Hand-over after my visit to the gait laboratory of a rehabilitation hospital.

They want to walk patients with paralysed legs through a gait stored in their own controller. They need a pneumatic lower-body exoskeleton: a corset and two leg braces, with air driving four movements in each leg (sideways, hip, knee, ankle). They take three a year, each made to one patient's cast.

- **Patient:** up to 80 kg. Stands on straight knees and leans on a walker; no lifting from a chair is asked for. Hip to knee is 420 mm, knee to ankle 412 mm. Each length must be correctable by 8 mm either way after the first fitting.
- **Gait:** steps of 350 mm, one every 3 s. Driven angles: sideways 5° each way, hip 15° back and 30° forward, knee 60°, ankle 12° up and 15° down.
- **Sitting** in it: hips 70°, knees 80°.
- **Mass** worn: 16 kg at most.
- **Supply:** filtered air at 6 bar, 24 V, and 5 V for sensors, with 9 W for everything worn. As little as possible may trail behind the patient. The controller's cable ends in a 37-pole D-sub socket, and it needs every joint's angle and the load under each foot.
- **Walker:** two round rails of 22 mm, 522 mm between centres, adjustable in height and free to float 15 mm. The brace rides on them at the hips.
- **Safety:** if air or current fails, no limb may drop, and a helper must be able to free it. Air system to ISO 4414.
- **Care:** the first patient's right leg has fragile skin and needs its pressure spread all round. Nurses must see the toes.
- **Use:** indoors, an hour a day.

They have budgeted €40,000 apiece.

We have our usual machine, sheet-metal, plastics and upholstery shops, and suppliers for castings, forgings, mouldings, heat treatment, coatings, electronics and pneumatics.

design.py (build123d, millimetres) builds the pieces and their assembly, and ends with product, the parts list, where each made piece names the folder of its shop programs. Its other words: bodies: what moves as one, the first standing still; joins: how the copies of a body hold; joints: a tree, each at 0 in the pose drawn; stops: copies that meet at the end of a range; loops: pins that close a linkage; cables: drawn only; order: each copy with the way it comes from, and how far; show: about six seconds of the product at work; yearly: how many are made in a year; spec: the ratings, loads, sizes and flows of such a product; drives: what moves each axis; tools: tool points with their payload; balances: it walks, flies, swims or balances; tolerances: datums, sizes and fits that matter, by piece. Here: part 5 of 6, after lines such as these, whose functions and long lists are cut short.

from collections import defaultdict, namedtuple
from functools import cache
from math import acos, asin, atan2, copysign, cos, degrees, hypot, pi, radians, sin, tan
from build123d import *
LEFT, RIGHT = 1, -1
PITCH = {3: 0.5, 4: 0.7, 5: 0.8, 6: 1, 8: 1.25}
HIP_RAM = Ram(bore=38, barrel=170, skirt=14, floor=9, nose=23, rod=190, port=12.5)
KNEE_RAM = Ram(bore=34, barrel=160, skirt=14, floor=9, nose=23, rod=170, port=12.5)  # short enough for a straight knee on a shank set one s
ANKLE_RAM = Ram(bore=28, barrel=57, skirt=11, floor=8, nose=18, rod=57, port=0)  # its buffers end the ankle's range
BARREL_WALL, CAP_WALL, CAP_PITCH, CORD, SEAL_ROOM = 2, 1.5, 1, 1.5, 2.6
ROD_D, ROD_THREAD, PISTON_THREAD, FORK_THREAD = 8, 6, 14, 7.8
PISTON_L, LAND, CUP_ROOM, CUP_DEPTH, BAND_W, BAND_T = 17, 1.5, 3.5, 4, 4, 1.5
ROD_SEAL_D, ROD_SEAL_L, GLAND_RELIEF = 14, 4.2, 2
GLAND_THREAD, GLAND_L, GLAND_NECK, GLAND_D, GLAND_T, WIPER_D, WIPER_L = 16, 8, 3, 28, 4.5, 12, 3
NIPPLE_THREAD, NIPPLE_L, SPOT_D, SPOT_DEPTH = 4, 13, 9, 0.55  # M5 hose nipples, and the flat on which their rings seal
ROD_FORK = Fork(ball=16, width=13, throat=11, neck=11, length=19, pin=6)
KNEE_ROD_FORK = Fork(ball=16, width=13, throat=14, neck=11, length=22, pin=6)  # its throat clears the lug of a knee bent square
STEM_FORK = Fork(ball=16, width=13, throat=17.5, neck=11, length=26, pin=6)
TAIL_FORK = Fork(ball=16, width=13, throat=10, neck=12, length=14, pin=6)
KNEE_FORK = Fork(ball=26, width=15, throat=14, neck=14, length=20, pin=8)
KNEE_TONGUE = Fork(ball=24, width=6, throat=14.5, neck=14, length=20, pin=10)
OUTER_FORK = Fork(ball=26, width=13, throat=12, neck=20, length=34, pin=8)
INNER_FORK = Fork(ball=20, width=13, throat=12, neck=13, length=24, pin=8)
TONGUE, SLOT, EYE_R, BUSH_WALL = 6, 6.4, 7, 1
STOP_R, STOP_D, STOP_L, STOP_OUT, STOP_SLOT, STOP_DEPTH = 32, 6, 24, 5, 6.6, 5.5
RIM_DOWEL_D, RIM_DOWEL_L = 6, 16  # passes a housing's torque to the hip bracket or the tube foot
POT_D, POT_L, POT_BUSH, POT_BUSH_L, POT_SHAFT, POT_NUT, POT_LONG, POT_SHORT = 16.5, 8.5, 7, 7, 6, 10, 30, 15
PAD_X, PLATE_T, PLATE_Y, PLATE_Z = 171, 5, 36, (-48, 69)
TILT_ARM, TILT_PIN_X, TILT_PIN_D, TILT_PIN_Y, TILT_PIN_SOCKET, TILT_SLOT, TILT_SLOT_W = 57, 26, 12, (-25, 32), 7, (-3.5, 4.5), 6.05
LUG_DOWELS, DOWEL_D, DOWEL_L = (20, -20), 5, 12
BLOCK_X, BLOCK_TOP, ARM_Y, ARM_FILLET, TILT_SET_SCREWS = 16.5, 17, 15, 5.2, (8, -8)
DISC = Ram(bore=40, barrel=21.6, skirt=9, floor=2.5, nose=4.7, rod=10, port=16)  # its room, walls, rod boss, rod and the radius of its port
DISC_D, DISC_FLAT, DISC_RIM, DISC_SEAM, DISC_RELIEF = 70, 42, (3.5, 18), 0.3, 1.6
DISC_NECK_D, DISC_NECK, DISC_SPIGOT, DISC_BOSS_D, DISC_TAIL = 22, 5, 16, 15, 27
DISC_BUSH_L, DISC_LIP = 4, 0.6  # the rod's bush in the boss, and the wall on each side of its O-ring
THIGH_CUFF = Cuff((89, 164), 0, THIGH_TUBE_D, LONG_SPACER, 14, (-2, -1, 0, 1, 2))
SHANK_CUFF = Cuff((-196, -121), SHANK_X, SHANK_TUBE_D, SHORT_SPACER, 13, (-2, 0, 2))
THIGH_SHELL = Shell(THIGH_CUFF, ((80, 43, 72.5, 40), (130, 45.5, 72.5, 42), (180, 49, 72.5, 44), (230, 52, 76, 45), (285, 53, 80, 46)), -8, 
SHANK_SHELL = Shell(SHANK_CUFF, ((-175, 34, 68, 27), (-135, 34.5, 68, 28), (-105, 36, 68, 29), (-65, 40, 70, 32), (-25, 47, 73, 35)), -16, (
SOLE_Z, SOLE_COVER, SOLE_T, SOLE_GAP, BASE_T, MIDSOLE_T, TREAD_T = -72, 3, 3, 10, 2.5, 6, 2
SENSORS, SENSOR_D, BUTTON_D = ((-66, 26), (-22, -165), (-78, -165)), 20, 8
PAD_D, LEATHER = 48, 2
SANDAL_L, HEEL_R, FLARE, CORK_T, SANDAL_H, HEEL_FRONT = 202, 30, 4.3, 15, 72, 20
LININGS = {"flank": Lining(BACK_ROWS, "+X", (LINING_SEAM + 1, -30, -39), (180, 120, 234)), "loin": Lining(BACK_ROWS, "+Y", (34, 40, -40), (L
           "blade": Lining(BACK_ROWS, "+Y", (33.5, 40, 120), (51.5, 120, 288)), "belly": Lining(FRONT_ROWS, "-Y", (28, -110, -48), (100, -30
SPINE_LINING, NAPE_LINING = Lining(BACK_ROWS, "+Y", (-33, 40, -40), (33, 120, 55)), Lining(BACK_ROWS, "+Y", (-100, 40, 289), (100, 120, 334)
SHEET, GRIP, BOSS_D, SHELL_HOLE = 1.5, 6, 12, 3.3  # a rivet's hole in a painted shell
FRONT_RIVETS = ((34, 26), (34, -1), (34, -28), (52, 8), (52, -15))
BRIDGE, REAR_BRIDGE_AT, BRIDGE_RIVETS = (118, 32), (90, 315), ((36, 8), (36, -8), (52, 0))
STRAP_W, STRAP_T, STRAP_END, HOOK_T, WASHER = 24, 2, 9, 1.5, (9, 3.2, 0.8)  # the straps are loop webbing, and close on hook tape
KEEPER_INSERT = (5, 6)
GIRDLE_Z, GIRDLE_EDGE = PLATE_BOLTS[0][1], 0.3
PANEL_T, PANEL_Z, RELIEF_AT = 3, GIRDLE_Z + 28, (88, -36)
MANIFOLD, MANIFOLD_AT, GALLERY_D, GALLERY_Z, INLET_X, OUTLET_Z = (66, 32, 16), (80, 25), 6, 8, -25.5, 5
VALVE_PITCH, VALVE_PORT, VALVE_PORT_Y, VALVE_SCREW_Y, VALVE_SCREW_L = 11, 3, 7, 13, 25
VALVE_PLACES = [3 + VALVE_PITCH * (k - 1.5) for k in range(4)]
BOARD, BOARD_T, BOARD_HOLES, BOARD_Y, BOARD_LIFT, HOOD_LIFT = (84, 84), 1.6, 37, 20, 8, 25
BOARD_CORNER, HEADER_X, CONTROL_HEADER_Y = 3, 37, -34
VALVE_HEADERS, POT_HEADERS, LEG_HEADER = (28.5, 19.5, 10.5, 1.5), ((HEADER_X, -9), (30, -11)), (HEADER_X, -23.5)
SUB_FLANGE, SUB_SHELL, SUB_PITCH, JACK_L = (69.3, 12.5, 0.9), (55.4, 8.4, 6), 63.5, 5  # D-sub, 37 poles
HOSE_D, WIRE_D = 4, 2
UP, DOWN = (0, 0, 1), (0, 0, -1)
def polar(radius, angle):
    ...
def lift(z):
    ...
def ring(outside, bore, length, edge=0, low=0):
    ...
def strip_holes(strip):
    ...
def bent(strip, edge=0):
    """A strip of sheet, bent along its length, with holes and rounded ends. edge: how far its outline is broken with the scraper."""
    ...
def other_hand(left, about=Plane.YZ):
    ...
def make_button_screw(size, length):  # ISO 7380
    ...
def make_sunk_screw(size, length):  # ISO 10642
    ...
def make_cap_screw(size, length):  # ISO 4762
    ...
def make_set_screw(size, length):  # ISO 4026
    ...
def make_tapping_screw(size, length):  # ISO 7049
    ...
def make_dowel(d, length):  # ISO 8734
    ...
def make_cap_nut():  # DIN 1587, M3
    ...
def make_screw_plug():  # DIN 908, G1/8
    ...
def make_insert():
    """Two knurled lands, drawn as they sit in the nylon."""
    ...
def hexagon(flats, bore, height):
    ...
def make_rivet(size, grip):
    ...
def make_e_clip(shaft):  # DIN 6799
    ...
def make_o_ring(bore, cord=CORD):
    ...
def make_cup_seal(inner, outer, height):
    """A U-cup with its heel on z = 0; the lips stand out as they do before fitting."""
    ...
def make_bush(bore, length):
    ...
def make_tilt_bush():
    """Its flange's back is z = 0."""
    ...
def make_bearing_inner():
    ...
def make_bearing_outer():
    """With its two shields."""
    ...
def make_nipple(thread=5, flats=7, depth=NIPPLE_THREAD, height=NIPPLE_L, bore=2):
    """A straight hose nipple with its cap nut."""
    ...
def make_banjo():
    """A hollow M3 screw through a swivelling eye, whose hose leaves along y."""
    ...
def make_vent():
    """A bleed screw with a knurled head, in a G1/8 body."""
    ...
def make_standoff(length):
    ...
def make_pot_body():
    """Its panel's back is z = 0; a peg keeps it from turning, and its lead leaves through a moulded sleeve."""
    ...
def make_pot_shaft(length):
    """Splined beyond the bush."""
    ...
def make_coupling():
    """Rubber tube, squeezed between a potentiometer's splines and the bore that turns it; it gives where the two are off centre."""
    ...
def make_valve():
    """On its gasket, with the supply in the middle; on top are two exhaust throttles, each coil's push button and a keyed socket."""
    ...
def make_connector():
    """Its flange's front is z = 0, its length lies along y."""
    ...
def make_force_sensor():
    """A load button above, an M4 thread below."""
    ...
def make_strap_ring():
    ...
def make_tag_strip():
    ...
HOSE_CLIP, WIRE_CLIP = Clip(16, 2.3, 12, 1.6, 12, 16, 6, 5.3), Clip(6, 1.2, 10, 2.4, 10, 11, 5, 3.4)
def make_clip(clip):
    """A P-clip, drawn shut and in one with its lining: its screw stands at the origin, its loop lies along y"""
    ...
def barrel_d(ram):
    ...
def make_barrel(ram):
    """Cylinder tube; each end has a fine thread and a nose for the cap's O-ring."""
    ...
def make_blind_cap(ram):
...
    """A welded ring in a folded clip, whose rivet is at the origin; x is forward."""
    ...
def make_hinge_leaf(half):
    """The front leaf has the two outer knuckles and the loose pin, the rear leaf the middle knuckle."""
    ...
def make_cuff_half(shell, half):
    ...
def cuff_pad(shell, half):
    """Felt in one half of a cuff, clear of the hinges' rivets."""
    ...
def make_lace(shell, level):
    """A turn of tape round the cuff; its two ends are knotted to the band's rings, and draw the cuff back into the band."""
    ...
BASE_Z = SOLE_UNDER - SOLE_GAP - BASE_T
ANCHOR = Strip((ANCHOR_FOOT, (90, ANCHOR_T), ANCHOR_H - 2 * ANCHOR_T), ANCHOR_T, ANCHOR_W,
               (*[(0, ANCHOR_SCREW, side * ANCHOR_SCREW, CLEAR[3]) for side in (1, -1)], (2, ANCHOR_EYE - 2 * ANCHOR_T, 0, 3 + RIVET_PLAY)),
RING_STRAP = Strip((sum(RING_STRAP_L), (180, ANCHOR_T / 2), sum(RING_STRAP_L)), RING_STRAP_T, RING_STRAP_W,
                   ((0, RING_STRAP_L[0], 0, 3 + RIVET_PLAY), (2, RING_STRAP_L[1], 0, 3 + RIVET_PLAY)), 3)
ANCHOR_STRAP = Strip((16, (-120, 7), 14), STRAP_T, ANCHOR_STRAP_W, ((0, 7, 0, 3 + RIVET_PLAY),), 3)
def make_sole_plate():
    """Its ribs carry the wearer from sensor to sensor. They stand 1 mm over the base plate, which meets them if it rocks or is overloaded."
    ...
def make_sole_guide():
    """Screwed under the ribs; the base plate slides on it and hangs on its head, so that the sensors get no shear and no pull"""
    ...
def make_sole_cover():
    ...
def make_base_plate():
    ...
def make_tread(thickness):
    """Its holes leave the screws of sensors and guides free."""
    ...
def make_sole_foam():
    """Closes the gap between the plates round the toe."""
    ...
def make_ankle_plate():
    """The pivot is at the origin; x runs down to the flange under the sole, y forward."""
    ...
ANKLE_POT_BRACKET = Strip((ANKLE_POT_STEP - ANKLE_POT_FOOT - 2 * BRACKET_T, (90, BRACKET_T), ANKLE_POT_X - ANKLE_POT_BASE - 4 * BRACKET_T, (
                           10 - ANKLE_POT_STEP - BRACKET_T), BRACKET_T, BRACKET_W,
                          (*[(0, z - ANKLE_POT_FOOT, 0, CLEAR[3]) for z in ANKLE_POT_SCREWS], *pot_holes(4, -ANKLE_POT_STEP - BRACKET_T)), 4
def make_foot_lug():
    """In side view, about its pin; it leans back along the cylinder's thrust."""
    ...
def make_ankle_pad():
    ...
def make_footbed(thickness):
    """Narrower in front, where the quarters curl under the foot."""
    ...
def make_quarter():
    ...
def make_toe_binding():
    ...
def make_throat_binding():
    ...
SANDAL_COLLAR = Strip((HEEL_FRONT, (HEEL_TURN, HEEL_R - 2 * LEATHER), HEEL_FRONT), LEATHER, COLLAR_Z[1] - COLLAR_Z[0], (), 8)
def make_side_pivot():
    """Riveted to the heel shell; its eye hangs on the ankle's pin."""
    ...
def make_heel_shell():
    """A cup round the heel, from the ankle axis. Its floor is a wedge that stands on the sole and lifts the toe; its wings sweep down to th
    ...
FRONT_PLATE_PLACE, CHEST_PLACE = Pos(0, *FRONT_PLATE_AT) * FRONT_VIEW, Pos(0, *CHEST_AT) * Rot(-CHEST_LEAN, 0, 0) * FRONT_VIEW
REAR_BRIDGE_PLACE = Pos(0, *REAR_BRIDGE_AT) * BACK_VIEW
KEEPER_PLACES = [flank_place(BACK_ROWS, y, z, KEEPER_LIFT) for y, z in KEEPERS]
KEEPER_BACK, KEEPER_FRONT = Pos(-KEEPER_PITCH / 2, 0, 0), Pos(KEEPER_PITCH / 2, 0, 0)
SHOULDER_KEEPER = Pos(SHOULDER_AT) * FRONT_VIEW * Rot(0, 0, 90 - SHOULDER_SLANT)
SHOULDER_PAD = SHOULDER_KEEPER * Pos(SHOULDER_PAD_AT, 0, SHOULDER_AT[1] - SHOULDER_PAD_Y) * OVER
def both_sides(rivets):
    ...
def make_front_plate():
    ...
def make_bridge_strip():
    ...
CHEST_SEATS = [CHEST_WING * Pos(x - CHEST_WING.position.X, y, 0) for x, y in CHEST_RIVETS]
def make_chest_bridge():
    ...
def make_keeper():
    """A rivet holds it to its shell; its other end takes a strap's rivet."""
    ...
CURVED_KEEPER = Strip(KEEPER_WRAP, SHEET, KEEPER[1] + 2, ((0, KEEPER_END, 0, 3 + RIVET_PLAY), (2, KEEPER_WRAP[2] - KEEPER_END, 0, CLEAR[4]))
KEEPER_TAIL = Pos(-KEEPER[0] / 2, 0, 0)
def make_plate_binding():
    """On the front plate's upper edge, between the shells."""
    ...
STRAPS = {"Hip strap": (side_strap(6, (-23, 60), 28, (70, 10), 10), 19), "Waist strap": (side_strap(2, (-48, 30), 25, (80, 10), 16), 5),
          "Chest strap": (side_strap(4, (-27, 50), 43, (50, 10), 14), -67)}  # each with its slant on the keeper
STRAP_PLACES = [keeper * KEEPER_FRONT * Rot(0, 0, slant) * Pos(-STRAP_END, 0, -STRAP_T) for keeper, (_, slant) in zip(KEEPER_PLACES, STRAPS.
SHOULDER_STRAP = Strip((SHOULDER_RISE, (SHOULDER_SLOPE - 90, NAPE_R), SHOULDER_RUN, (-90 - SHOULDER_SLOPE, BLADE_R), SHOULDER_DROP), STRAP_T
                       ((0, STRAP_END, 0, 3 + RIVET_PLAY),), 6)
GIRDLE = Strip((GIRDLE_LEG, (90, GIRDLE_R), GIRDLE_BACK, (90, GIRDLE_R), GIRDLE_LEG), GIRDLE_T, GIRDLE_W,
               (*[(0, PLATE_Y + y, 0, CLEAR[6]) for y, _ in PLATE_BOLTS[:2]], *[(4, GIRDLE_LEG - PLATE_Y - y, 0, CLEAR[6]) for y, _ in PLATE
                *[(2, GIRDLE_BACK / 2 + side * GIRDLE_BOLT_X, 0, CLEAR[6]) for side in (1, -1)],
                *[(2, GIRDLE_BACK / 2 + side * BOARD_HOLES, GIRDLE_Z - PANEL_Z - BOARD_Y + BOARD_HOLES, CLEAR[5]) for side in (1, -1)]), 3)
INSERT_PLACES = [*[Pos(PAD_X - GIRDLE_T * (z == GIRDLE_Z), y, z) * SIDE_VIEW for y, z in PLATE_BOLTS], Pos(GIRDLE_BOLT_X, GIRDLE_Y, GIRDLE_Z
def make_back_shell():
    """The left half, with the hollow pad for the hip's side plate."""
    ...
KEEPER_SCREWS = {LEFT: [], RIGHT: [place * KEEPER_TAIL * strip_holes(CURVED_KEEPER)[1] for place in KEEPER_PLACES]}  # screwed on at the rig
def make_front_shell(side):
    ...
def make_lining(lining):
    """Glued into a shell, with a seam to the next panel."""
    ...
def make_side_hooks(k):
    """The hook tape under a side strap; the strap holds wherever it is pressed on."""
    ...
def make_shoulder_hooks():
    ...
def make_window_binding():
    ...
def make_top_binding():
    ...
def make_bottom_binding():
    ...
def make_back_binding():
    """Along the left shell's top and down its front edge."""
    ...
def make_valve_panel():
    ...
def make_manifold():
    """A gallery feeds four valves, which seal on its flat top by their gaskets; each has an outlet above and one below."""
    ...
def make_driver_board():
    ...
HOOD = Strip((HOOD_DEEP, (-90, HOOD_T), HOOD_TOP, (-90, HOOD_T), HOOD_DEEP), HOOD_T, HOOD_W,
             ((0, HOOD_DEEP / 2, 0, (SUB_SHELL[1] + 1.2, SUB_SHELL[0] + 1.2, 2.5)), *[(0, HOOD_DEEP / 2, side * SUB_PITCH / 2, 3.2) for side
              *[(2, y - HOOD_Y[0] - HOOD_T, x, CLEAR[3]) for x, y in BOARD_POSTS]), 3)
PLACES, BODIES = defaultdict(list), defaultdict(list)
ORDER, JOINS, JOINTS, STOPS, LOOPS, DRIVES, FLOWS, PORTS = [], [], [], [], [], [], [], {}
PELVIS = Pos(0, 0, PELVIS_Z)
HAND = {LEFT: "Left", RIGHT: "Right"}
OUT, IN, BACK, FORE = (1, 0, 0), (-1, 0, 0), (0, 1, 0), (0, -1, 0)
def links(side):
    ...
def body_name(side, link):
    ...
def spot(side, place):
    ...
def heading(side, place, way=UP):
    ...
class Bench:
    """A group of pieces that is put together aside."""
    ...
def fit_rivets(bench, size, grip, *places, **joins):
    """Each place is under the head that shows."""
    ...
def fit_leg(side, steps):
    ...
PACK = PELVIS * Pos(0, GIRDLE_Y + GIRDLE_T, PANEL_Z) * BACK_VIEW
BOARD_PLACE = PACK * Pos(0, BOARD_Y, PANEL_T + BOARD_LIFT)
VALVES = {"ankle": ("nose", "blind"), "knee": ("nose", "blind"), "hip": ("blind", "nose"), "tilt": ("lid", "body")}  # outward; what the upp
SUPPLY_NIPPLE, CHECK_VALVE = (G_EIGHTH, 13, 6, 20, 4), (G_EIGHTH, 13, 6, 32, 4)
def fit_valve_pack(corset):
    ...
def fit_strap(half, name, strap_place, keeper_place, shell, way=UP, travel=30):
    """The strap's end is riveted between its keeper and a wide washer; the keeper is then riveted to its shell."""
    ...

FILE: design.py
def fit_corset(steps):
    """Three screws hold the front at the right. With its five straps pulled off their hook tapes, it springs open at the left and lets the wearer in."""
    halves = [Bench("half", side, steps=steps) for side in (LEFT, RIGHT)]
    whole, fronts, backs = halves[0], [], []

    def rivet_plate(kind, place, rivets):
        copy = whole.put(kind, PELVIS * place)
        fit_rivets(whole, 3, GRIP, *[PELVIS * place * Pos(x, y, SHEET) for x, y, _ in both_sides(rivets)])
        return copy

    def line(bench, name, shell):
        way = {"+X": IN, "+Y": FORE, "-Y": BACK}[LININGS[name].pull]
        bench.put(f"{{hand}} {name} lining", PELVIS, way=way, travel=30, glue=shell)

    for half in halves:
        fronts.append(half.put("{hand} front shell", PELVIS, way=OUT))
        half.put("{hand} window binding", PELVIS, way="wound", glue=fronts[-1])
    halves[1].put("Keeper insert", *[PELVIS * seat for seat in KEEPER_SCREWS[RIGHT]], travel=10, press=fronts[1])
    front_plate = rivet_plate("Front plate", FRONT_PLATE_PLACE, FRONT_RIVETS)
    whole.put("Chest bridge", PELVIS * CHEST_PLACE)
    for half in halves:
        fit_rivets(half, 3, GRIP, *[PELVIS * CHEST_PLACE * seat * lift(SHEET) for seat in CHEST_SEATS])
    for kind, on in (("Top binding", fronts), ("Bottom binding", fronts), ("Plate binding", front_plate)):
        whole.put(kind, PELVIS, way="wound", glue=on)
    for name in STRAPS:
        whole.put(name.replace("strap", "hook tape"), PELVIS, way=(*polar(1, -45), 0), travel=20, glue=fronts[0])

    for half, front in zip(halves, fronts):
        line(half, "belly", front)
        back = Bench("back", half.side)
        backs.append(back.put("{hand} back shell", PELVIS))
        back.put("Insert", *[PELVIS * place for place in INSERT_PLACES], travel=15, press=backs[-1])
        back.put("{hand} back binding", PELVIS, way="wound", glue=backs[-1])
        back.put("Shoulder hook tape", PELVIS * SHOULDER_PAD, travel=20, glue=backs[-1])
        for name in ("loin", "blade", "flank"):
            line(back, name, backs[-1])
        half.take(back, PELVIS, OUT, 200)
        for name, strap, keeper in zip(STRAPS, STRAP_PLACES, KEEPER_PLACES):
            if half.side == LEFT:
                fit_strap(half, name, PELVIS * strap, PELVIS * keeper, backs[-1])
            else:
                copy = half.put("Screwed keeper", PELVIS * keeper * KEEPER_TAIL, travel=20, about=Plane.XZ)
                fit_rivets(half, 3, GRIP, PELVIS * keeper * KEEPER_BACK * lift(SHEET), stake=[copy, backs[-1]])
                half.put("Keeper screw", PELVIS * keeper * KEEPER_TAIL * strip_holes(CURVED_KEEPER)[1] * lift(SHEET), travel=12)
        start = SHOULDER_KEEPER * KEEPER_FRONT * Pos(-STRAP_END, 0, -STRAP_T)
        fit_strap(half, "Shoulder strap", PELVIS * start, PELVIS * SHOULDER_KEEPER, front, OUT, 70)
    rivet_plate("Bridge strip", REAR_BRIDGE_PLACE, BRIDGE_RIVETS)
    for kind in ("Spine lining", "Nape lining"):
        whole.put(kind, PELVIS, way=FORE, travel=30, glue=backs)
    whole.put("Pelvic band", PELVIS * Location(Plane((PAD_X, -PLATE_Y, GIRDLE_Z), BACK, IN)), way=OUT, travel=200)
    fit_valve_pack(whole)


LAST_STEPS = []
fit_corset(LAST_STEPS)
fit_leg(LEFT, LAST_STEPS)
fit_leg(RIGHT, LAST_STEPS)
ORDER += LAST_STEPS


# ================================================================ hoses, wires and laces
# Air: 0.6 MPa, filtered, regulated and relieved off the body, comes by the coupling behind the right hip, and enters the left manifold through a check valve; a link hose feeds the right one, which has the vent screw.
#   Each of the eight cylinders has one 5/3 valve and two 4 mm hoses; the controller pulses the coils to meter the air.
#   Without current every valve springs to its closed centre, which cuts the supply off and shuts both chambers: each axis stays where it is on its trapped air.
#   The check valve keeps the gallery filled if the supply hose fails. A helper moves a joint by the valve's push buttons, with the vent screw open.
#   Each leg tilts 8 degrees either way, but the controller tilts them together, so that the feet stay apart.
# 24 V, 1 A, from the controller through the 37-pole connector and a 1 A fuse to the driver board: 16 BC337 with flyback diodes switch the 16 coils (1 W, 42 mA each, eight at a time).
#   The hold-to-run switch and the stop button are in the controller and cut this rail.
# 5 V, 110 mA, through the same connector and board: 8 potentiometers and 6 force sensors, whose signals go back through the connector.
#   Every lead ends on the board in a keyed plug: one for each valve, one each for the tilt and hip potentiometers, and one for each leg's harness, so that a leg comes off whole.
#   The harness (7 cores) is clipped to the valve panel and runs over the tag strips on socket and thigh, where the knee's potentiometer joins it,
#   to the one on the shank, where the ankle's potentiometer and the three force sensors join it, each by its own lead of 3 cores.
CABLES = []
COIL_AT, COIL_R = (47, 20, 70), 21  # one spare turn of hose above the left knee
HOSE, SLEEVED, WIRE, COTTON = "#d8c99b plastic", "black rubber", "#3a2f28 plastic", "#e6d3a8 plastic"


def lay(side, d, finish, *stations):
    """A station is a port's name, (port, point in the port's axes), or (link, place, point)."""
    through = []
    for k, station in enumerate(stations):
        own, station = (-side, station[1:]) if station[0] == "other" else (side, station)
        if isinstance(station, str) or len(station) < 3:
            name, offset = (station, (0, 0, 0)) if isinstance(station, str) else (*station, (0, 0, 0))[:2]
            link, place = PORTS[own, name]
            through.append([body_name(own, link), spot(own, place * Pos(offset)), heading(own, place, DOWN if k == len(stations) - 1 else UP)])
        else:
            link, place, point, *way = station
            through.append([body_name(own, link), spot(own, place * Pos(point)), *[heading(own, place, Vector(w).normalized()) for w in way]])
    for k, station in enumerate(through):
        if len(station) == 2:
            before, after = (Vector(through[min(max(i, 0), len(through) - 1)][1]) for i in (k - 1, k + 1))
            ways = [(b - a).normalized() for a, b in ((before, Vector(station[1])), (Vector(station[1]), after)) if (b - a).length]
            station.append([round(v, 3) for v in sum(ways, Vector()).normalized()])
    CABLES.append({"d": d, "finish": finish, "through": through})


def lay_hoses(side):
    hip, thigh, shank, foot = links(side)

    def outlet(axis, room):
        """Off the manifold and round, outward; the inner ones swing wider."""
        k, upper = list(VALVES).index(axis), VALVES[axis][0] == room
        rise = MANIFOLD[1] / 2 + NIPPLE_L + 37 - 5 * k
        turn = "corset", PACK, (-121, MANIFOLD_AT[1] + (rise if upper else -rise), PANEL_T + OUTLET_Z + 6), IN
        return f"{axis} {room} valve", turn, *[("corset", PELVIS, (168 - 6 * k, 140, 92), DOWN)] * (upper and axis != "tilt")

    def bundle(k, *stages):
        """One of the five hoses that run down the leg side by side, with slack for the whole range of hip and knee."""
        a, b = polar(5.4, 60 * k)
        stations = {"hip": [("corset", PELVIS, (176, 120, 8 * k + 22)), ("hip", hip, (40 + 5 * k, 70, 4 * k + 2)), ("hip", hip, (50 + 5 * k, 30 + a, -88)), ("hip clip", (a, b, 0))],
                    "thigh": [("thigh", thigh, (22 + b, 30 + a, 200), DOWN)],
                    "coil": [("thigh", thigh, (COIL_AT[0] + x, COIL_AT[1] + 1.5 * n, COIL_AT[2] + z), (-z, 0, x)) for n in range(5) for x, z in [polar(COIL_R, 180 + 90 * n)]],
                    "slack": [("thigh", thigh, (24 + b, 36 + a, 110))],
                    "knee": [("thigh", thigh, (50 + b, 82 + a, 20)), ("shank", shank, (38 + b, 30 + a, -56)), ("knee clip", (a, b, 0))],
                    "shank": [("shank", shank, (10 + b, 30 + a, -230), DOWN)]}
        return [station for stage in stages for station in stations[stage]]

    def loop(port, link, frame, *points):
        return *[(link, frame, point) for point in points], port

    def hose(axis, room, stations, *ending):
        lay(side, HOSE_D, HOSE, *outlet(axis, room), *stations, *loop(f"{axis} {room}", *ending))

    hose("hip", "blind", [("corset", PELVIS, (178, 120, 66))], "hip", hip, (40, 62, 26), (48, 0, -48), (30, -62, -70))
    hose("hip", "nose", bundle(4, "hip"), "thigh", thigh, (32, 8, 200), *{LEFT: [(48, -26, 136), (68, -90, 150)], RIGHT: [(42, 8, 160), (48, -24, 146)]}[side])
    hose("knee", "nose", bundle(3, "hip", "thigh", {LEFT: "coil", RIGHT: "slack"}[side], "knee"), "shank", shank, *{LEFT: [(46, -4, -142), (68, -62, -134)], RIGHT: [(42, 6, -148), (54, -22, -148)]}[side])
    hose("knee", "blind", bundle(2, "hip", "thigh", "slack", "knee", "shank"), "shank", shank, (24, 8, -314), (24, -20, -336))
    hose("ankle", "nose", bundle(1, "hip", "thigh", "slack", "knee", "shank"), "shank", shank, (26, 20, -334), (46, -8, -384))
    hose("ankle", "blind", [*bundle(0, "hip", "thigh", "slack", "knee", "shank"), ("shank", shank, (26, 18, -345))], "foot", foot, (40, -40, -18))
    hose("tilt", "lid", [], "corset", PELVIS, (160, 112, 96), (175, 62, 75))
    hose("tilt", "body", [], "corset", PELVIS, (150, 130, 48), *{LEFT: [(168, 114, 96), (204, 46, 128)], RIGHT: [(176, 120, 106), (208, 80, 174), (221, 18, 172)]}[side])


def header(x, y, way=(-1, 0, 1)):
    """Where a lead leaves its plug on the board, toward the hood's open side."""
    return "corset", BOARD_PLACE, (-x, y, BOARD_T + 9), way


def lay_wires(side):
    hip, thigh, shank, foot = links(side)

    def tag(name, k, way):
        """On one of a strip's eight tags, up or down the strip."""
        link, place = PORTS[side, f"{name} tags"]
        return link, place, (0, 4.6 * (k - 3.5), 0), (0, way, 0)

    for k, (axis, y) in enumerate(zip(VALVES, VALVE_HEADERS)):
        x = -MANIFOLD_AT[0] - VALVE_PLACES[k]
        lay(side, WIRE_D, WIRE, header(HEADER_X, y), ("corset", PACK, (-50, BOARD_Y + y, 32)), ("corset", PACK, (x + 12, 58, 64 + k)), f"{axis} coils")
    clip = polar(5.4, 300)
    lay(side, 5, SLEEVED, header(*LEG_HEADER, (-1, -1, 0.6)), ("corset", PACK, (-54, -34, 22)), ("relief", (0, 0, -4)), ("relief", (0, 0, 6)), ("corset", PELVIS, (150, 126, -2)),
        ("hip", hip, (36, 84, 16)), ("hip", hip, (70, 50, -40)), ("hip", hip, (36, 30, -95)), ("hip clip", (*clip, 0)), ("thigh", thigh, (29, 10, 284)),
        ("thigh", thigh, (12, -22, 274)), tag("socket", 0, 1))
    for plug, route, pot in zip(POT_HEADERS, ([(140, 112, -16), (168, 48, -34), (170, 14, -59)], [(164, 112, -8)]), ("hip pot", "tilt pot")):
        lay(side, WIRE_D, WIRE, header(*plug, (-1, -0.5, 1)), ("corset", PACK, (-54, -14, plug[0] - 3)), ("corset", PACK, (-84, -56, plug[0] - 10)),
            *[("corset", PELVIS, point) for point in route], pot)
    lay(side, 3, WIRE, tag("socket", 4, -1), ("thigh", thigh, (-3, -29, 300)), ("thigh", thigh, (8, -20, 250)), ("thigh", thigh, (18, -8, 190)), tag("thigh", 7, -1))
    lay(side, WIRE_D, WIRE, tag("thigh", 2, -1), ("thigh", thigh, (20, 12, 80)), ("thigh", thigh, (-16, 26, 58)), ("thigh", thigh, (-28, 10, 18)), "knee pot")
    lay(side, 3, WIRE, tag("thigh", 0, -1), ("thigh", thigh, (32, 26, 78)), ("thigh", thigh, (42, 70, 10)), ("knee clip", (*clip, 0)), ("shank", shank, (24, 2, -122)),
        ("shank", shank, (10, -14, -120)), tag("shank", 0, 1))

    def down_the_shank(k):
        return tag("shank", k + 2, -1), *[("shank", shank, (x, y + 2.5 * k, z)) for x, y, z in ((-1, -18, -112), (-1, -6, -170), (-1, 2, -260), (8, 18, -350))]

    lay(side, WIRE_D, WIRE, *down_the_shank(0), ("foot", foot, (32, 14, 14)), "ankle pot")
    under = BASE_Z + BASE_T / 2
    ways = ([(-60, -2, under + 1)], [(-56, -40, under), (-54, -110, under), (-28, -138, under + 1)], [(-62, -40, under), (-72, -138, under + 1)])
    for k, ((x, y), way) in enumerate(zip(SENSORS, ways)):
        side_y = -8 - 2 * k
        lay(side, 1.5, WIRE, *down_the_shank(k + 1), *[("foot", foot, point) for point in ((14, 34 + 2 * k, -10), (2, 14 - 2 * k, -62), (-10, side_y + 3, under + 5))],
            ("foot", foot, (-30, side_y, under + 3), IN), ("foot", foot, (-46, side_y, under), IN), *[("foot", foot, point) for point in way],
            ("foot", foot, (x, y + copysign(SENSOR_D / 2, -y), under + 5), BACK if y > 0 else FORE))


# The loose turns and ends of the cotton laces, from the middle of each band, and of the tapes on the soles' rings.
LACES = {
    (LEFT, "thigh"): (
        ((55, -33, 44), (51, -36, 6), (49, -36, -32), (39, -24, -83), (33, -19, -113), (37, -19, -159), (40, -19, -203), (43, -19, -231)),
        ((55, -31, -44), (48, -28, -79), (39, -26, -124), (33, -26, -176), (27, -26, -225), (24, -26, -256)),
        ((-56, -33, 44), (-62, -30, -1), (-61, -26, -51), (-58, -18, -100), (-56, -16, -143)),
        ((-55, -31, -6), (-50, -34, -40), (-46, -22, -120), (-45, -22, -165), (-59, -22, -207), (-53, -22, -250), (-55, -22, -294)),
        ((-55, -31, -44), (-60, -30, -81), (-60, -28, -128), (-61, -28, -169))),
    (LEFT, "shank"): (
        ((-43, -34, 42), (-31, -32, 30), (-2, -30, 25), (26, -32, 33), (43, -34, 42)),
        ((-43, -34, 34), (-38, -38, 14), (-20, -36, -10), (-5, -34, -20), (20, -34, -6), (43, -34, 3)),
        ((-43, -34, -34), (-29, -32, -30), (-5, -30, -37), (21, -30, -33), (43, -34, -35)),
        ((-43, -34, -2), (-26, -40, -14), (-6, -39, -21), (-33, -42, -38), (-42, -45, -60), (-30, -45, -61), (-21, -44, -40), (-4, -40, -26)),
        ((-8, -42, -31), (-25, -48, -68), (-29, -52, -102), (-12, -51, -97), (-4, -46, -63), (-2, -42, -34)),
        ((-2, -34, -39), (7, -38, -73), (16, -42, -99)),
        ((-10, -33, -39), (-12, -38, -85), (-10, -45, -131), (-9, -53, -171)),
        ((-40, -38, 36), (-30, -42, 8), (-11, -40, 10), (-15, -36, 28))),
    (RIGHT, "thigh"): (
        ((92, -46, -35), (73, -46, -3), (33, -56, 20), (-2, -59, 38), (-36, -54, 30), (-51, -46, 9), (-42, -50, -13), (-21, -56, -3)),
        ((82, -52, -30), (58, -50, 0), (16, -61, 7), (-13, -61, -12), (-36, -54, -30), (-46, -48, -36)),
        ((22, -54, -38), (7, -56, -20), (-18, -55, -12), (-31, -51, -34)),
        ((-95, -34, 50), (-76, -34, 46), (-56, -33, 41)),
        ((-56, -33, -42), (-72, -34, -52), (-89, -34, -68), (-104, -34, -119)),
        ((55, -35, -41), (19, -44, -50), (-27, -44, -54), (-55, -35, -42))),
    (RIGHT, "shank"): (
        ((-43, -34, 42), (-58, -32, 54), (-84, -34, 44)),
        ((-4, -50, 44), (-4, -53, 6), (-2, -55, -36)),
        ((-19, -48, 42), (-18, -52, -1), (-18, -58, -57), (-24, -64, -132), (-23, -71, -197)),
        ((-27, -45, 42), (-30, -55, -14), (-31, -62, -62), (-34, -65, -110)),
        ((43, -35, -36), (9, -49, -42), (-21, -48, -48), (-36, -42, -52), (-43, -35, -40)),
        ((-43, -32, -44), (-50, -39, -70), (-52, -44, -115)))}
RING_TAPES = {LEFT: (((13, -171, -57), (21, -173, -62), (27, -182, -78), (29, -198, -96)), ((-110, -168, -52), (-115, -156, -48), (-111, -142, -46))),
              RIGHT: (((13, -171, -55), (2, -176, -58), (-12, -204, -64), (-36, -206, -62), (-52, -218, -68), (-72, -240, -69), (-78, -250, -82)),
                      ((-108, -177, -60), (-114, -178, -68), (-116, -180, -92), (-112, -186, -116), (-102, -196, -136)),
                      ((-107, -180, -62), (-108, -190, -72), (-104, -196, -92), (-100, -198, -112)))}
LACE_D = 5.5


def lay_laces(side):
    _, thigh, shank, foot = links(side)
    for link, frame, cuff in (("thigh", thigh, THIGH_CUFF), ("shank", shank, SHANK_CUFF)):
        for run in LACES[side, link]:
            lay(side, LACE_D, COTTON, *[(link, frame * Pos(cuff_middle(cuff), 0, sum(cuff.screws) / 2), point) for point in run])
    for run in RING_TAPES[side]:
        lay(side, LACE_D, COTTON, *[("foot", foot, point) for point in run])


for leg_side in (LEFT, RIGHT):
    lay_hoses(leg_side)
    lay_wires(leg_side)
    lay_laces(leg_side)
lay(LEFT, 6, HOSE, "gallery", ("corset", PACK, (0, 100, PANEL_T + GALLERY_Z - 4)), ("other", "gallery"))
lay(RIGHT, 6, HOSE, "inlet", ("corset", PELVIS, (108, 120, -46)), ("corset", PELVIS, (30, 134, -22)), ("corset", PELVIS, (-48, 132, -14)), ("other", "supply"))
lay(LEFT, 6, SLEEVED, "connector", ("corset", BOARD_PLACE, (0, CONTROL_HEADER_Y, BOARD_T + 9), BACK))


def copies(kind, piece):
    return [place * piece for place in PLACES[kind]]


if __name__ == "__main__":
    assembly = Compound(children=[
        *copies("Left back shell", make_back_shell()),  # Left back shell
        *copies("Right back shell", other_hand(make_back_shell())),  # Right back shell
        *copies("Left front shell", make_front_shell(LEFT)),  # Left front shell
        *copies("Right front shell", make_front_shell(RIGHT)),  # Right front shell
        *copies("Left back binding", make_back_binding()),  # Left back binding
        *copies("Right back binding", other_hand(make_back_binding())),  # Right back binding
        *copies("Left window binding", make_window_binding()),  # Left window binding
        *copies("Right window binding", other_hand(make_window_binding())),  # Right window binding
        *copies("Top binding", make_top_binding()),  # Top binding
        *copies("Bottom binding", make_bottom_binding()),  # Bottom binding
        *copies("Plate binding", make_plate_binding()),  # Plate binding
        *copies("Left flank lining", make_lining(LININGS["flank"])),  # Left flank lining
        *copies("Right flank lining", other_hand(make_lining(LININGS["flank"]))),  # Right flank lining
        *copies("Left loin lining", make_lining(LININGS["loin"])),  # Left loin lining
        *copies("Right loin lining", other_hand(make_lining(LININGS["loin"]))),  # Right loin lining
        *copies("Left blade lining", make_lining(LININGS["blade"])),  # Left blade lining
        *copies("Right blade lining", other_hand(make_lining(LININGS["blade"]))),  # Right blade lining
        *copies("Left belly lining", make_lining(LININGS["belly"])),  # Left belly lining
        *copies("Right belly lining", other_hand(make_lining(LININGS["belly"]))),  # Right belly lining
        *copies("Spine lining", make_lining(SPINE_LINING)),  # Spine lining
        *copies("Nape lining", make_lining(NAPE_LINING)),  # Nape lining
        *copies("Chest bridge", make_chest_bridge()),  # Chest bridge
        *copies("Front plate", make_front_plate()),  # Front plate
        *copies("Bridge strip", make_bridge_strip()),  # Bridge strip
        *copies("Keeper", make_keeper()),  # Keeper

        *copies("Screwed keeper", bent(CURVED_KEEPER)),  # Screwed keeper
        *copies("Wide washer", ring(*WASHER)),  # Wide washer
        *copies("Keeper insert", ring(KEEPER_INSERT[0], 4, KEEPER_INSERT[1], low=-KEEPER_INSERT[1])),  # Keeper insert
        *copies("Hip strap", bent(STRAPS["Hip strap"][0])),  # Hip strap
        *copies("Waist strap", bent(STRAPS["Waist strap"][0])),  # Waist strap
        *copies("Chest strap", bent(STRAPS["Chest strap"][0])),  # Chest strap
        *copies("Shoulder strap", bent(SHOULDER_STRAP)),  # Shoulder strap
        *copies("Hip hook tape", make_side_hooks(0)),  # Hip hook tape
        *copies("Waist hook tape", make_side_hooks(1)),  # Waist hook tape
        *copies("Chest hook tape", make_side_hooks(2)),  # Chest hook tape
        *copies("Shoulder hook tape", make_shoulder_hooks()),  # Shoulder hook tape
        *copies("Pelvic band", bent(GIRDLE, GIRDLE_EDGE)),  # Pelvic band
        *copies("Insert", make_insert()),  # Insert
        *copies("Valve panel", make_valve_panel()),  # Valve panel
        *copies("Manifold", make_manifold()),  # Manifold
        *copies("Valve", make_valve()),  # Valve
        *copies("Check valve", make_nipple(*CHECK_VALVE)),  # Check valve
        *copies("Vent screw", make_vent()),  # Vent screw
        *copies("Screw plug", make_screw_plug()),  # Screw plug
        *copies("Driver board", make_driver_board()),  # Driver board
        *copies("Hood", bent(HOOD)),  # Hood
        *copies("Connector", make_connector()),  # Connector
        *copies("Jack post", make_standoff(JACK_L)),  # Jack post
        *copies("Wire clip", make_clip(WIRE_CLIP)),  # Wire clip
        *copies("Short standoff", make_standoff(BOARD_LIFT)),  # Short standoff
        *copies("Long standoff", make_standoff(HOOD_LIFT)),  # Long standoff
        *copies("Hose nipple", make_nipple()),  # Hose nipple
        *copies("Banjo nipple", make_banjo()),  # Banjo nipple
        *copies("Supply nipple", make_nipple(*SUPPLY_NIPPLE)),  # Supply nipple
        *copies("Side plate", make_side_plate()),  # Side plate
        *copies("Tilt lug", make_tilt_lug()),  # Tilt lug
        *copies("Tilt bush", make_tilt_bush()),  # Tilt bush
        *copies("Tilt dowel", make_dowel(DOWEL_D, DOWEL_L)),  # Tilt dowel
        *copies("Tilt pin", make_tilt_pin()),  # Tilt pin
        *copies("Tilt cylinder body", make_tilt_body()),  # Tilt cylinder body
        *copies("Tilt cylinder lid", make_tilt_lid()),  # Tilt cylinder lid
        *copies("Tilt piston", make_tilt_piston()),  # Tilt piston
        *copies("Tilt drive pin", make_pin(ROD_FORK.pin, 2 * ARM_Y)),  # Tilt drive pin
        *copies("Tilt rod O-ring", make_o_ring(9.8)),  # Tilt rod O-ring
        *copies("Tilt piston O-ring", make_o_ring(37.3)),  # Tilt piston O-ring
        *copies("Tilt lid O-ring", make_cap_ring(DISC)),  # Tilt lid O-ring
        *copies("Tilt pot bracket", bent(TILT_POT_BRACKET)),  # Tilt pot bracket
        *copies("Hip bracket", make_hip_bracket()),  # Hip bracket
        *copies("Clevis block", make_clevis()),  # Clevis block
        *copies("Walker socket", make_walker_socket()),  # Walker socket
        *copies("Socket cheek", make_socket_cheek()),  # Socket cheek
        *copies("Walker tube", make_walker_tube()),  # Walker tube
        *copies("Worm clip", make_worm_clip()),  # Worm clip
        *copies("Inlet bracket", make_inlet_bracket()),  # Inlet bracket
        *copies("Inlet coupling", make_inlet_coupling()),  # Inlet coupling
        *copies("Left hip housing", make_housing(HIP_ROWS)),  # Left hip housing
        *copies("Right hip housing", other_hand(make_housing(HIP_ROWS))),  # Right hip housing
        *copies("Left knee housing", make_housing(KNEE_ROWS)),  # Left knee housing
        *copies("Right knee housing", other_hand(make_housing(KNEE_ROWS))),  # Right knee housing
        *copies("Bearing outer ring", make_bearing_outer()),  # Bearing outer ring
        *copies("Bearing inner ring", make_bearing_inner()),  # Bearing inner ring
        *copies("Hip bearing outer ring", make_bearing_outer()),  # Hip bearing outer ring
        *copies("Hip bearing inner ring", make_bearing_inner()),  # Hip bearing inner ring
        *copies("Bearing spacer", make_bearing_spacer()),  # Bearing spacer
        *copies("Inner spacer", make_inner_spacer()),  # Inner spacer
        *copies("Axle", make_axle()),  # Axle
        *copies("Axle nut", make_axle_nut()),  # Axle nut
        *copies("Housing cover", make_housing_cover()),  # Housing cover
        *copies("Hub cap", make_hub_cap()),  # Hub cap
        *copies("Hip link plate", make_link_plate(HIP_LINK)),  # Hip link plate
        *copies("Knee link plate", make_link_plate(KNEE_LINK)),  # Knee link plate
        *copies("Stop pin", make_dowel(STOP_D, STOP_L)),  # Stop pin
        *copies("Rim dowel", make_dowel(RIM_DOWEL_D, RIM_DOWEL_L)),  # Rim dowel
        *copies("Hip lever", make_hip_lever()),  # Hip lever
        *copies("Upper knee lug", make_lug(UPPER_LUG)),  # Upper knee lug
        *copies("Lower knee lug", make_lug(LOWER_LUG)),  # Lower knee lug
        *copies("Long pot body", make_pot_body()),  # Long pot body
        *copies("Long pot shaft", make_pot_shaft(POT_LONG)),  # Long pot shaft
        *copies("Short pot body", make_pot_body()),  # Short pot body
        *copies("Short pot shaft", make_pot_shaft(POT_SHORT)),  # Short pot shaft
        *copies("Pot nut", hexagon(POT_NUT, POT_BUSH, 2)),  # Pot nut
        *copies("Pot coupling", make_coupling()),  # Pot coupling
        *copies("Thigh socket", make_thigh_socket()),  # Thigh socket
        *copies("Thigh collar", make_thigh_collar()),  # Thigh collar
        *copies("Thigh tube", make_thigh_tube()),  # Thigh tube
        *copies("Tube foot", make_tube_foot()),  # Tube foot
        *copies("Tag strip", make_tag_strip()),  # Tag strip
        *copies("Hose clip", make_clip(HOSE_CLIP)),  # Hose clip
        *copies("Thigh band", bent(cuff_band(THIGH_CUFF))),  # Thigh band
        *copies("Shank band", bent(cuff_band(SHANK_CUFF))),  # Shank band
        *copies("Long spacer", make_spacer(THIGH_CUFF)),  # Long spacer
        *copies("Short spacer", make_spacer(SHANK_CUFF)),  # Short spacer
        *copies("Wedge", make_wedge()),  # Wedge
        *copies("Thigh upright", make_upright(THIGH_UPRIGHT)),  # Thigh upright
        *copies("Shank upright", make_upright(SHANK_UPRIGHT)),  # Shank upright
        *copies("Knee fork", make_fork(KNEE_FORK)),  # Knee fork
        *copies("Knee tongue", make_fork(KNEE_TONGUE)),  # Knee tongue
        *copies("Hinge pin", make_pin(KNEE_FORK.pin, KNEE_FORK.width)),  # Hinge pin
        *copies("Thigh shell", other_hand(make_cuff_half(THIGH_SHELL, 1))),  # Thigh shell
        *copies("Thigh rear shell", other_hand(make_cuff_half(THIGH_SHELL, -1))),  # Thigh rear shell
        *copies("Thigh pad", make_lining(cuff_pad(THIGH_SHELL, 1))),  # Thigh pad
        *copies("Thigh rear pad", make_lining(cuff_pad(THIGH_SHELL, -1))),  # Thigh rear pad
        *copies("Shank shell", make_cuff_half(SHANK_SHELL, 1)),  # Shank shell
        *copies("Shank rear shell", make_cuff_half(SHANK_SHELL, -1)),  # Shank rear shell
        *copies("Shank pad", make_lining(cuff_pad(SHANK_SHELL, 1))),  # Shank pad
        *copies("Shank rear pad", make_lining(cuff_pad(SHANK_SHELL, -1))),  # Shank rear pad
        *copies("Hinge front leaf", make_hinge_leaf(1)),  # Hinge front leaf
        *copies("Hinge rear leaf", make_hinge_leaf(-1)),  # Hinge rear leaf
        *copies("Lacing ring", make_lacing_ring()),  # Lacing ring
        *copies("Thigh upper lace", make_lace(THIGH_SHELL, 0)),  # Thigh upper lace
        *copies("Thigh lower lace", make_lace(THIGH_SHELL, 1)),  # Thigh lower lace
        *copies("Shank upper lace", make_lace(SHANK_SHELL, 0)),  # Shank upper lace
        *copies("Shank lower lace", make_lace(SHANK_SHELL, 1)),  # Shank lower lace
        *copies("Saddle", make_saddle()),  # Saddle
        *copies("Shank tube", make_shank_tube()),  # Shank tube
        *copies("Upper core", make_core(CORES["Upper core"])),  # Upper core
        *copies("Thigh core", make_core(CORES["Thigh core"])),  # Thigh core
        *copies("Shank core", make_core(CORES["Shank core"])),  # Shank core
        *copies("Shank sleeve", make_shank_sleeve()),  # Shank sleeve
        *copies("Shank lug", make_shank_lug()),  # Shank lug
        *copies("Outer ankle fork", make_fork(OUTER_FORK)),  # Outer ankle fork
        *copies("Knurled sleeve", make_knurled_sleeve()),  # Knurled sleeve
        *copies("Inner rod", make_inner_rod()),  # Inner rod
        *copies("Inner ankle fork", make_fork(INNER_FORK)),  # Inner ankle fork
        *copies("Ankle pad", make_ankle_pad()),  # Ankle pad
        *copies("Inner ankle pin", make_pin(INNER_FORK.pin, ANKLE_GRIP)),  # Inner ankle pin
        *copies("Ankle pin", make_ankle_pin()),  # Ankle pin
        *copies("Ankle pot bracket", bent(ANKLE_POT_BRACKET)),  # Ankle pot bracket
        *copies("Left ankle plate", make_ankle_plate()),  # Left ankle plate
        *copies("Right ankle plate", other_hand(make_ankle_plate())),  # Right ankle plate
        *copies("Foot lug", make_foot_lug()),  # Foot lug
        *copies("Left sole plate", make_sole_plate()),  # Left sole plate
        *copies("Right sole plate", other_hand(make_sole_plate())),  # Right sole plate
        *copies("Sole guide", make_sole_guide()),  # Sole guide
        *copies("Sole cover", make_sole_cover()),  # Sole cover
        *copies("Sole foam", make_sole_foam()),  # Sole foam
        *copies("Base plate", make_base_plate()),  # Base plate
        *copies("Midsole", make_tread(MIDSOLE_T)),  # Midsole
        *copies("Tread", make_tread(TREAD_T)),  # Tread
        *copies("Force sensor", make_force_sensor()),  # Force sensor
        *copies("Strap anchor", bent(ANCHOR)),  # Strap anchor
        *copies("Ring strap", bent(RING_STRAP)),  # Ring strap
        *copies("Anchor strap", bent(ANCHOR_STRAP)),  # Anchor strap
        *copies("Strap ring", make_strap_ring()),  # Strap ring
        *copies("Outsole", make_footbed(LEATHER)),  # Outsole
        *copies("Footbed", make_footbed(CORK_T)),  # Footbed
        *copies("Insole", make_footbed(LEATHER)),  # Insole
        *copies("Left quarter", make_quarter()),  # Left quarter
        *copies("Right quarter", other_hand(make_quarter())),  # Right quarter
        *copies("Left toe binding", make_toe_binding()),  # Left toe binding
        *copies("Right toe binding", other_hand(make_toe_binding())),  # Right toe binding
        *copies("Left throat binding", make_throat_binding()),  # Left throat binding
        *copies("Right throat binding", other_hand(make_throat_binding())),  # Right throat binding
        *copies("Sandal collar", bent(SANDAL_COLLAR)),  # Sandal collar
        *copies("Left heel shell", make_heel_shell()),  # Left heel shell
        *copies("Right heel shell", other_hand(make_heel_shell())),  # Right heel shell
        *copies("Side pivot", make_side_pivot()),  # Side pivot
        *copies("Hip barrel", make_barrel(HIP_RAM)),  # Hip barrel
        *copies("Hip blind cap", make_blind_cap(HIP_RAM)),  # Hip blind cap
        *copies("Hip nose cap", make_nose_cap(HIP_RAM)),  # Hip nose cap
        *copies("Hip piston", make_piston(HIP_RAM)),  # Hip piston
        *copies("Hip rod", make_rod(HIP_RAM)),  # Hip rod
        *copies("Knee barrel", make_barrel(KNEE_RAM)),  # Knee barrel
        *copies("Knee blind cap", make_blind_cap(KNEE_RAM)),  # Knee blind cap
        *copies("Knee nose cap", make_nose_cap(KNEE_RAM)),  # Knee nose cap
        *copies("Knee piston", make_piston(KNEE_RAM)),  # Knee piston
        *copies("Knee rod", make_rod(KNEE_RAM)),  # Knee rod
        *copies("Ankle barrel", make_barrel(ANKLE_RAM)),  # Ankle barrel
        *copies("Ankle blind cap", make_blind_cap(ANKLE_RAM)),  # Ankle blind cap
        *copies("Ankle nose cap", make_ankle_nose_cap()),  # Ankle nose cap
        *copies("Ankle piston", make_piston(ANKLE_RAM)),  # Ankle piston
        *copies("Ankle rod", make_rod(ANKLE_RAM)),  # Ankle rod
        *copies("Cup seal 38", make_piston_seal(HIP_RAM)),  # Cup seal 38
        *copies("Cup seal 34", make_piston_seal(KNEE_RAM)),  # Cup seal 34
        *copies("Cup seal 28", make_piston_seal(ANKLE_RAM)),  # Cup seal 28
        *copies("Wear band 38", make_wear_band(HIP_RAM)),  # Wear band 38
        *copies("Wear band 34", make_wear_band(KNEE_RAM)),  # Wear band 34
        *copies("Wear band 28", make_wear_band(ANKLE_RAM)),  # Wear band 28
        *copies("Cap O-ring 38", make_cap_ring(HIP_RAM)),  # Cap O-ring 38
        *copies("Cap O-ring 34", make_cap_ring(KNEE_RAM)),  # Cap O-ring 34
        *copies("Cap O-ring 28", make_cap_ring(ANKLE_RAM)),  # Cap O-ring 28
        *copies("Bumper", make_bumper()),  # Bumper
        *copies("Gland", make_gland()),  # Gland
        *copies("Rod seal", make_cup_seal(ROD_D, ROD_SEAL_D, 4)),  # Rod seal
        *copies("Wiper", make_wiper()),  # Wiper
        *copies("Rod O-ring", make_o_ring(ROD_D)),  # Rod O-ring
        *copies("Stem", make_stem()),  # Stem
        *copies("Stem sleeve", make_stem_sleeve()),  # Stem sleeve
        *copies("Stem fork", make_fork(STEM_FORK)),  # Stem fork
        *copies("Tail fork", make_fork(TAIL_FORK)),  # Tail fork
        *copies("Rod fork", make_fork(ROD_FORK)),  # Rod fork
        *copies("Knee rod fork", make_fork(KNEE_ROD_FORK)),  # Knee rod fork
        *copies("Fork pin", make_pin(ROD_FORK.pin, ROD_FORK.width)),  # Fork pin
        *copies("Bush 6", make_bush(6, TONGUE)),  # Bush 6
        *copies("Bush 8", make_bush(8, TONGUE)),  # Bush 8
        *copies("Bush 10", make_bush(DISC_ROD, DISC_BUSH_L)),  # Bush 10
        *copies("E-clip 5", make_e_clip(6)),  # E-clip 5
        *copies("E-clip 6", make_e_clip(8)),  # E-clip 6
        *copies("Thin nut M6", hexagon(10, 6, 3)),  # Thin nut M6
        *copies("Thin nut M8", hexagon(13, 8, 4)),  # Thin nut M8
        *copies("Cap nut", make_cap_nut()),  # Cap nut
        *copies("Nut M3", hexagon(5.5, 3, 2.4)),  # Nut M3
        *copies("Tag screw", make_tapping_screw(2.9, 6.5)),  # Tag screw
        *copies("Bracket screw", make_button_screw(3, 5)),  # Bracket screw
        *copies("Small screw", make_button_screw(3, 6)),  # Small screw
        *copies("Upright screw 20", make_button_screw(3, 20)),  # Upright screw 20
        *copies("Upright screw 22", make_button_screw(3, 22)),  # Upright screw 22
        *copies("Upright screw 25", make_button_screw(3, 25)),  # Upright screw 25
        *copies("Valve screw", make_button_screw(3, VALVE_SCREW_L)),  # Valve screw
        *copies("Keeper screw", make_button_screw(4, 6)),  # Keeper screw
        *copies("Sensor screw", make_button_screw(4, 8)),  # Sensor screw
        *copies("Short bolt", make_button_screw(4, 10)),  # Short bolt
        *copies("Shank band screw", make_button_screw(4, 12)),  # Shank band screw
        *copies("Foot lug screw", make_button_screw(4, 16)),  # Foot lug screw
        *copies("Thigh band screw", make_button_screw(4, 20)),  # Thigh band screw
        *copies("Link screw", make_button_screw(5, 16)),  # Link screw
        *copies("Socket bolt", make_button_screw(5, 30)),  # Socket bolt
        *copies("Sleeve bolt", make_button_screw(5, 20)),  # Sleeve bolt
        *copies("Saddle bolt", make_button_screw(5, 40)),  # Saddle bolt
        *copies("Corset bolt", make_button_screw(6, 12)),  # Corset bolt
        *copies("Girdle bolt", make_button_screw(6, 16)),  # Girdle bolt
        *copies("Cover screw", make_sunk_screw(3, 8)),  # Cover screw
        *copies("Clevis screw", make_button_screw(3, 12)),  # Clevis screw
        *copies("Rim screw", make_sunk_screw(4, 14)),  # Rim screw
        *copies("Lever screw", make_sunk_screw(4, 16)),  # Lever screw
        *copies("Tilt lug screw", make_sunk_screw(5, 14)),  # Tilt lug screw
        *copies("Hub screw", make_cap_screw(4, 20)),  # Hub screw
        *copies("Heel screw", make_cap_screw(5, 16)),  # Heel screw
        *copies("Short set screw", make_set_screw(4, 4)),  # Short set screw
        *copies("Long set screw", make_set_screw(4, 10)),  # Long set screw
        *copies("Rivet 3 x 3.6", make_rivet(3, 3.6)),  # Rivet 3 x 3.6
        *copies("Rivet 3 x 4.3", make_rivet(3, 4.3)),  # Rivet 3 x 4.3
        *copies("Rivet 3 x 5.8", make_rivet(3, 5.8)),  # Rivet 3 x 5.8
        *copies("Rivet 3 x 4.5", make_rivet(3, 4.5)),  # Rivet 3 x 4.5
        *copies("Rivet 3 x 6", make_rivet(3, 6)),  # Rivet 3 x 6
        *copies("Rivet 3 x 12", make_rivet(3, 12)),  # Rivet 3 x 12
        *copies("Rivet 4 x 22", make_rivet(4, 22)),  # Rivet 4 x 22
    ])


# ================================================================ product
ALUMINIUM, STRONG_ALUMINIUM, SHEET_ALUMINIUM = "aluminium 6061-T6", "aluminium 7075-T6", "aluminium 5052-H32"
STEEL, TUBE_STEEL, ALLOY_STEEL = "steel C45", "structural steel S355", "alloy steel 42CrMo4"
TAN, IVORY, WHITE, WEBBING = "#b9782c plastic", "#e6cf96 plastic", "#e4e1d6 plastic", "#cfc6a8 plastic"


def made(kind, material, finish, *threads, **more):
    return {kind: {"folder": kind.lower().replace(" ", "_"), "material": material, "finish": finish, **({"threads": list(threads)} if threads else {}), **more}}


def standard(**kinds):
    return {kind.replace("_", " "): {"bought": name, **({} if name.startswith("INSERT") else {"finish": "zinc steel"})} for kind, name in kinds.items()}


def bought(kind, name, material, finish, grams, *threads, **more):
    return {kind: {"bought": name, "material": material, "finish": finish, "grams": grams, **({"threads": list(threads)} if threads else {}), **more}}


def thread(male, d, start, end, pitch=None):
    return {"male": male, "d": d, "pitch": pitch or PITCH[d], "from": [0, 0, start], "to": [0, 0, end]}


def rod_threads(size, length, low, high):
    return thread(True, size, -low, -1.6 * PITCH[size]), thread(True, size, length + 1.6 * PITCH[size], length + high)


def fork_thread(fork, size):
    return thread(False, size, -fork.length, -fork.throat)


def stud_thread(fork):
    return thread(True, ROD_THREAD, -fork.length - STUDS[fork], -fork.length - STUD_RELIEF)


def cylinder_pieces(name, ram):
    d, gland = barrel_d(ram), [thread(False, GLAND_THREAD, ram.nose - GLAND_L + GLAND_RELIEF, ram.nose, CAP_PITCH)] * (ram is not ANKLE_RAM)
    return {
        **made(f"{name} barrel", ALUMINIUM, "aluminium", thread(True, d, SEAL_ROOM, ram.skirt + 0.5, CAP_PITCH), thread(True, d, ram.barrel - ram.skirt - 0.5, ram.barrel - SEAL_ROOM, CAP_PITCH)),
        **made(f"{name} blind cap", ALUMINIUM, "aluminium", thread(False, d, SEAL_ROOM, ram.skirt, CAP_PITCH), thread(False, ROD_THREAD, -ram.floor, 0)),
        **made(f"{name} nose cap", ALUMINIUM, "aluminium", thread(False, d, -ram.skirt, -SEAL_ROOM, CAP_PITCH), *gland),
        **made(f"{name} piston", ALUMINIUM, "aluminium", thread(False, ROD_THREAD, 0, PISTON_L)),
        **made(f"{name} rod", STEEL, "chrome", *rod_threads(ROD_THREAD, ram.rod, PISTON_THREAD, FORK_THREAD)),
        **bought(f"Cup seal {ram.bore}", f"pneumatic piston U-cup {ram.bore} x {ram.bore - 2 * CUP_DEPTH} x 3.2, NBR", "rubber NBR", "black rubber", 1),
        **bought(f"Wear band {ram.bore}", f"split piston guide ring {ram.bore} x {BAND_W} x {BAND_T}, nylon", "PA6", "white plastic", 0.8, flexible=True),
        **{f"Cap O-ring {ram.bore}": {"bought": f"ORING {d - 2.5:g}x{CORD}"}}}


POT = "rotary potentiometer 16 mm, 10k linear, conductive plastic, potted 3-core lead, M7, locating peg, splined shaft 6 x {}"
VALVE = "sub-base solenoid valve 5/3, closed centre, spring-centred, 10 mm wide, with gasket, exhaust throttles and push buttons, 2 coils 24 V 1 W, 0.7 MPa"
BEARINGS = {"Bearing": "thin section bearing 40 x 52 x 7, radial, 3.4 kN",  # the hip's pair has its load centres 32 mm apart, for the leg's sideways moment
            "Hip bearing": "thin section angular contact bearing 40 x 52 x 7, 25 degrees, shielded, matched back to back, 4.6 kN"}
HOOKS = "hook tape 24 mm, cut to length", "fabric"
BUSH = "mild steel strip with sintered bronze and PTFE lining", "tin-plated steel"
PIPING = "padded leather edge binding, cut to length", "foam", WHITE  # leather round a foam core

PIECES = {
    **{kind: entry for hand in HAND.values() for piece in (
        made(f"{hand} back shell", "PA12", IVORY, inside=WHITE), made(f"{hand} front shell", "PA12", IVORY, inside=WHITE),
        bought(f"{hand} back binding", *PIPING, 6), bought(f"{hand} window binding", *PIPING, 3), bought(f"{hand} toe binding", *PIPING, 1),
        bought(f"{hand} throat binding", *PIPING, 0.5), made(f"{hand} heel shell", "PA12", "#8f8a6a plastic"),
        *[made(f"{hand} {name} lining", "felt", WHITE) for name in LININGS], made(f"{hand} sole plate", STRONG_ALUMINIUM, "aluminium"),
        made(f"{hand} hip housing", ALUMINIUM, "aluminium"), made(f"{hand} knee housing", ALUMINIUM, "aluminium"),
        made(f"{hand} ankle plate", SHEET_ALUMINIUM, "#5d4a38 paint"), made(f"{hand} quarter", "leather", TAN)) for kind, entry in piece.items()},
    **bought("Top binding", *PIPING, 3), **bought("Bottom binding", *PIPING, 4), **bought("Plate binding", *PIPING, 0.2),
    **made("Spine lining", "felt", WHITE), **made("Nape lining", "felt", WHITE), **bought("Shoulder hook tape", *HOOKS, WEBBING, 0.4, flexible=True),
    **{kind: made(kind, SHEET_ALUMINIUM, "aluminium")[kind] for kind in (
        "Bridge strip", "Chest bridge", "Inlet bracket", "Side pivot", "Front plate", "Keeper", "Screwed keeper", "Pelvic band", "Valve panel", "Hood",
        "Tilt pot bracket", "Ankle pot bracket", "Thigh band", "Shank band")},
    **{kind: made(kind, "fabric", "#d9a95c plastic")[kind] for kind in STRAPS},
    **{kind: bought(kind, *HOOKS, "#d9b26c plastic", 0.6, flexible=True)[kind] for kind in ("Hip hook tape", "Waist hook tape", "Chest hook tape")},
    **{kind: made(kind, ALUMINIUM, "aluminium")[kind] for kind in (
        "Manifold", "Bearing spacer", "Inner spacer", "Housing cover", "Hub cap", "Thigh collar", "Saddle",
        "Shank sleeve", "Long spacer", "Short spacer", "Wedge", *CORES)},
    **{kind: made(kind, STRONG_ALUMINIUM, "aluminium")[kind] for kind in (
        "Base plate", "Clevis block", "Tilt piston", "Hip link plate", "Knee link plate", "Hip lever", "Upper knee lug", "Lower knee lug", "Tube foot",
        "Shank lug", "Outer ankle fork", "Knee fork", "Knee tongue")},
    **{kind: made(kind, ALLOY_STEEL, "nickel")[kind] for kind in ("Tilt pin", "Tilt drive pin", "Fork pin", "Hinge pin", "Ankle pin", "Inner ankle pin")},
    **{kind: made(kind, ALLOY_STEEL, "nickel")[kind] for kind in ("Thigh tube", "Shank tube")},  # chrome-molybdenum tube, hardened and tempered
    **{kind: made(kind, TUBE_STEEL, "#8d8d8a paint")[kind] for kind in ("Thigh upright", "Shank upright")},
    **{kind: made(kind, STRONG_ALUMINIUM, "#26262a anodised aluminium")[kind] for kind in ("Hip bracket", "Tilt lug", "Foot lug")},
    **made("Side plate", STRONG_ALUMINIUM, "aluminium", {**thread(False, DISC_SPIGOT, 0, PLATE_T, CAP_PITCH), "from": [0, TILT_ARM, 0], "to": [0, TILT_ARM, PLATE_T]}),
    **made("Tilt cylinder body", ALUMINIUM, "#a39e94 anodised aluminium", thread(True, barrel_d(DISC), SEAL_ROOM, DISC_SHOULDER - DISC_RELIEF, CAP_PITCH)),
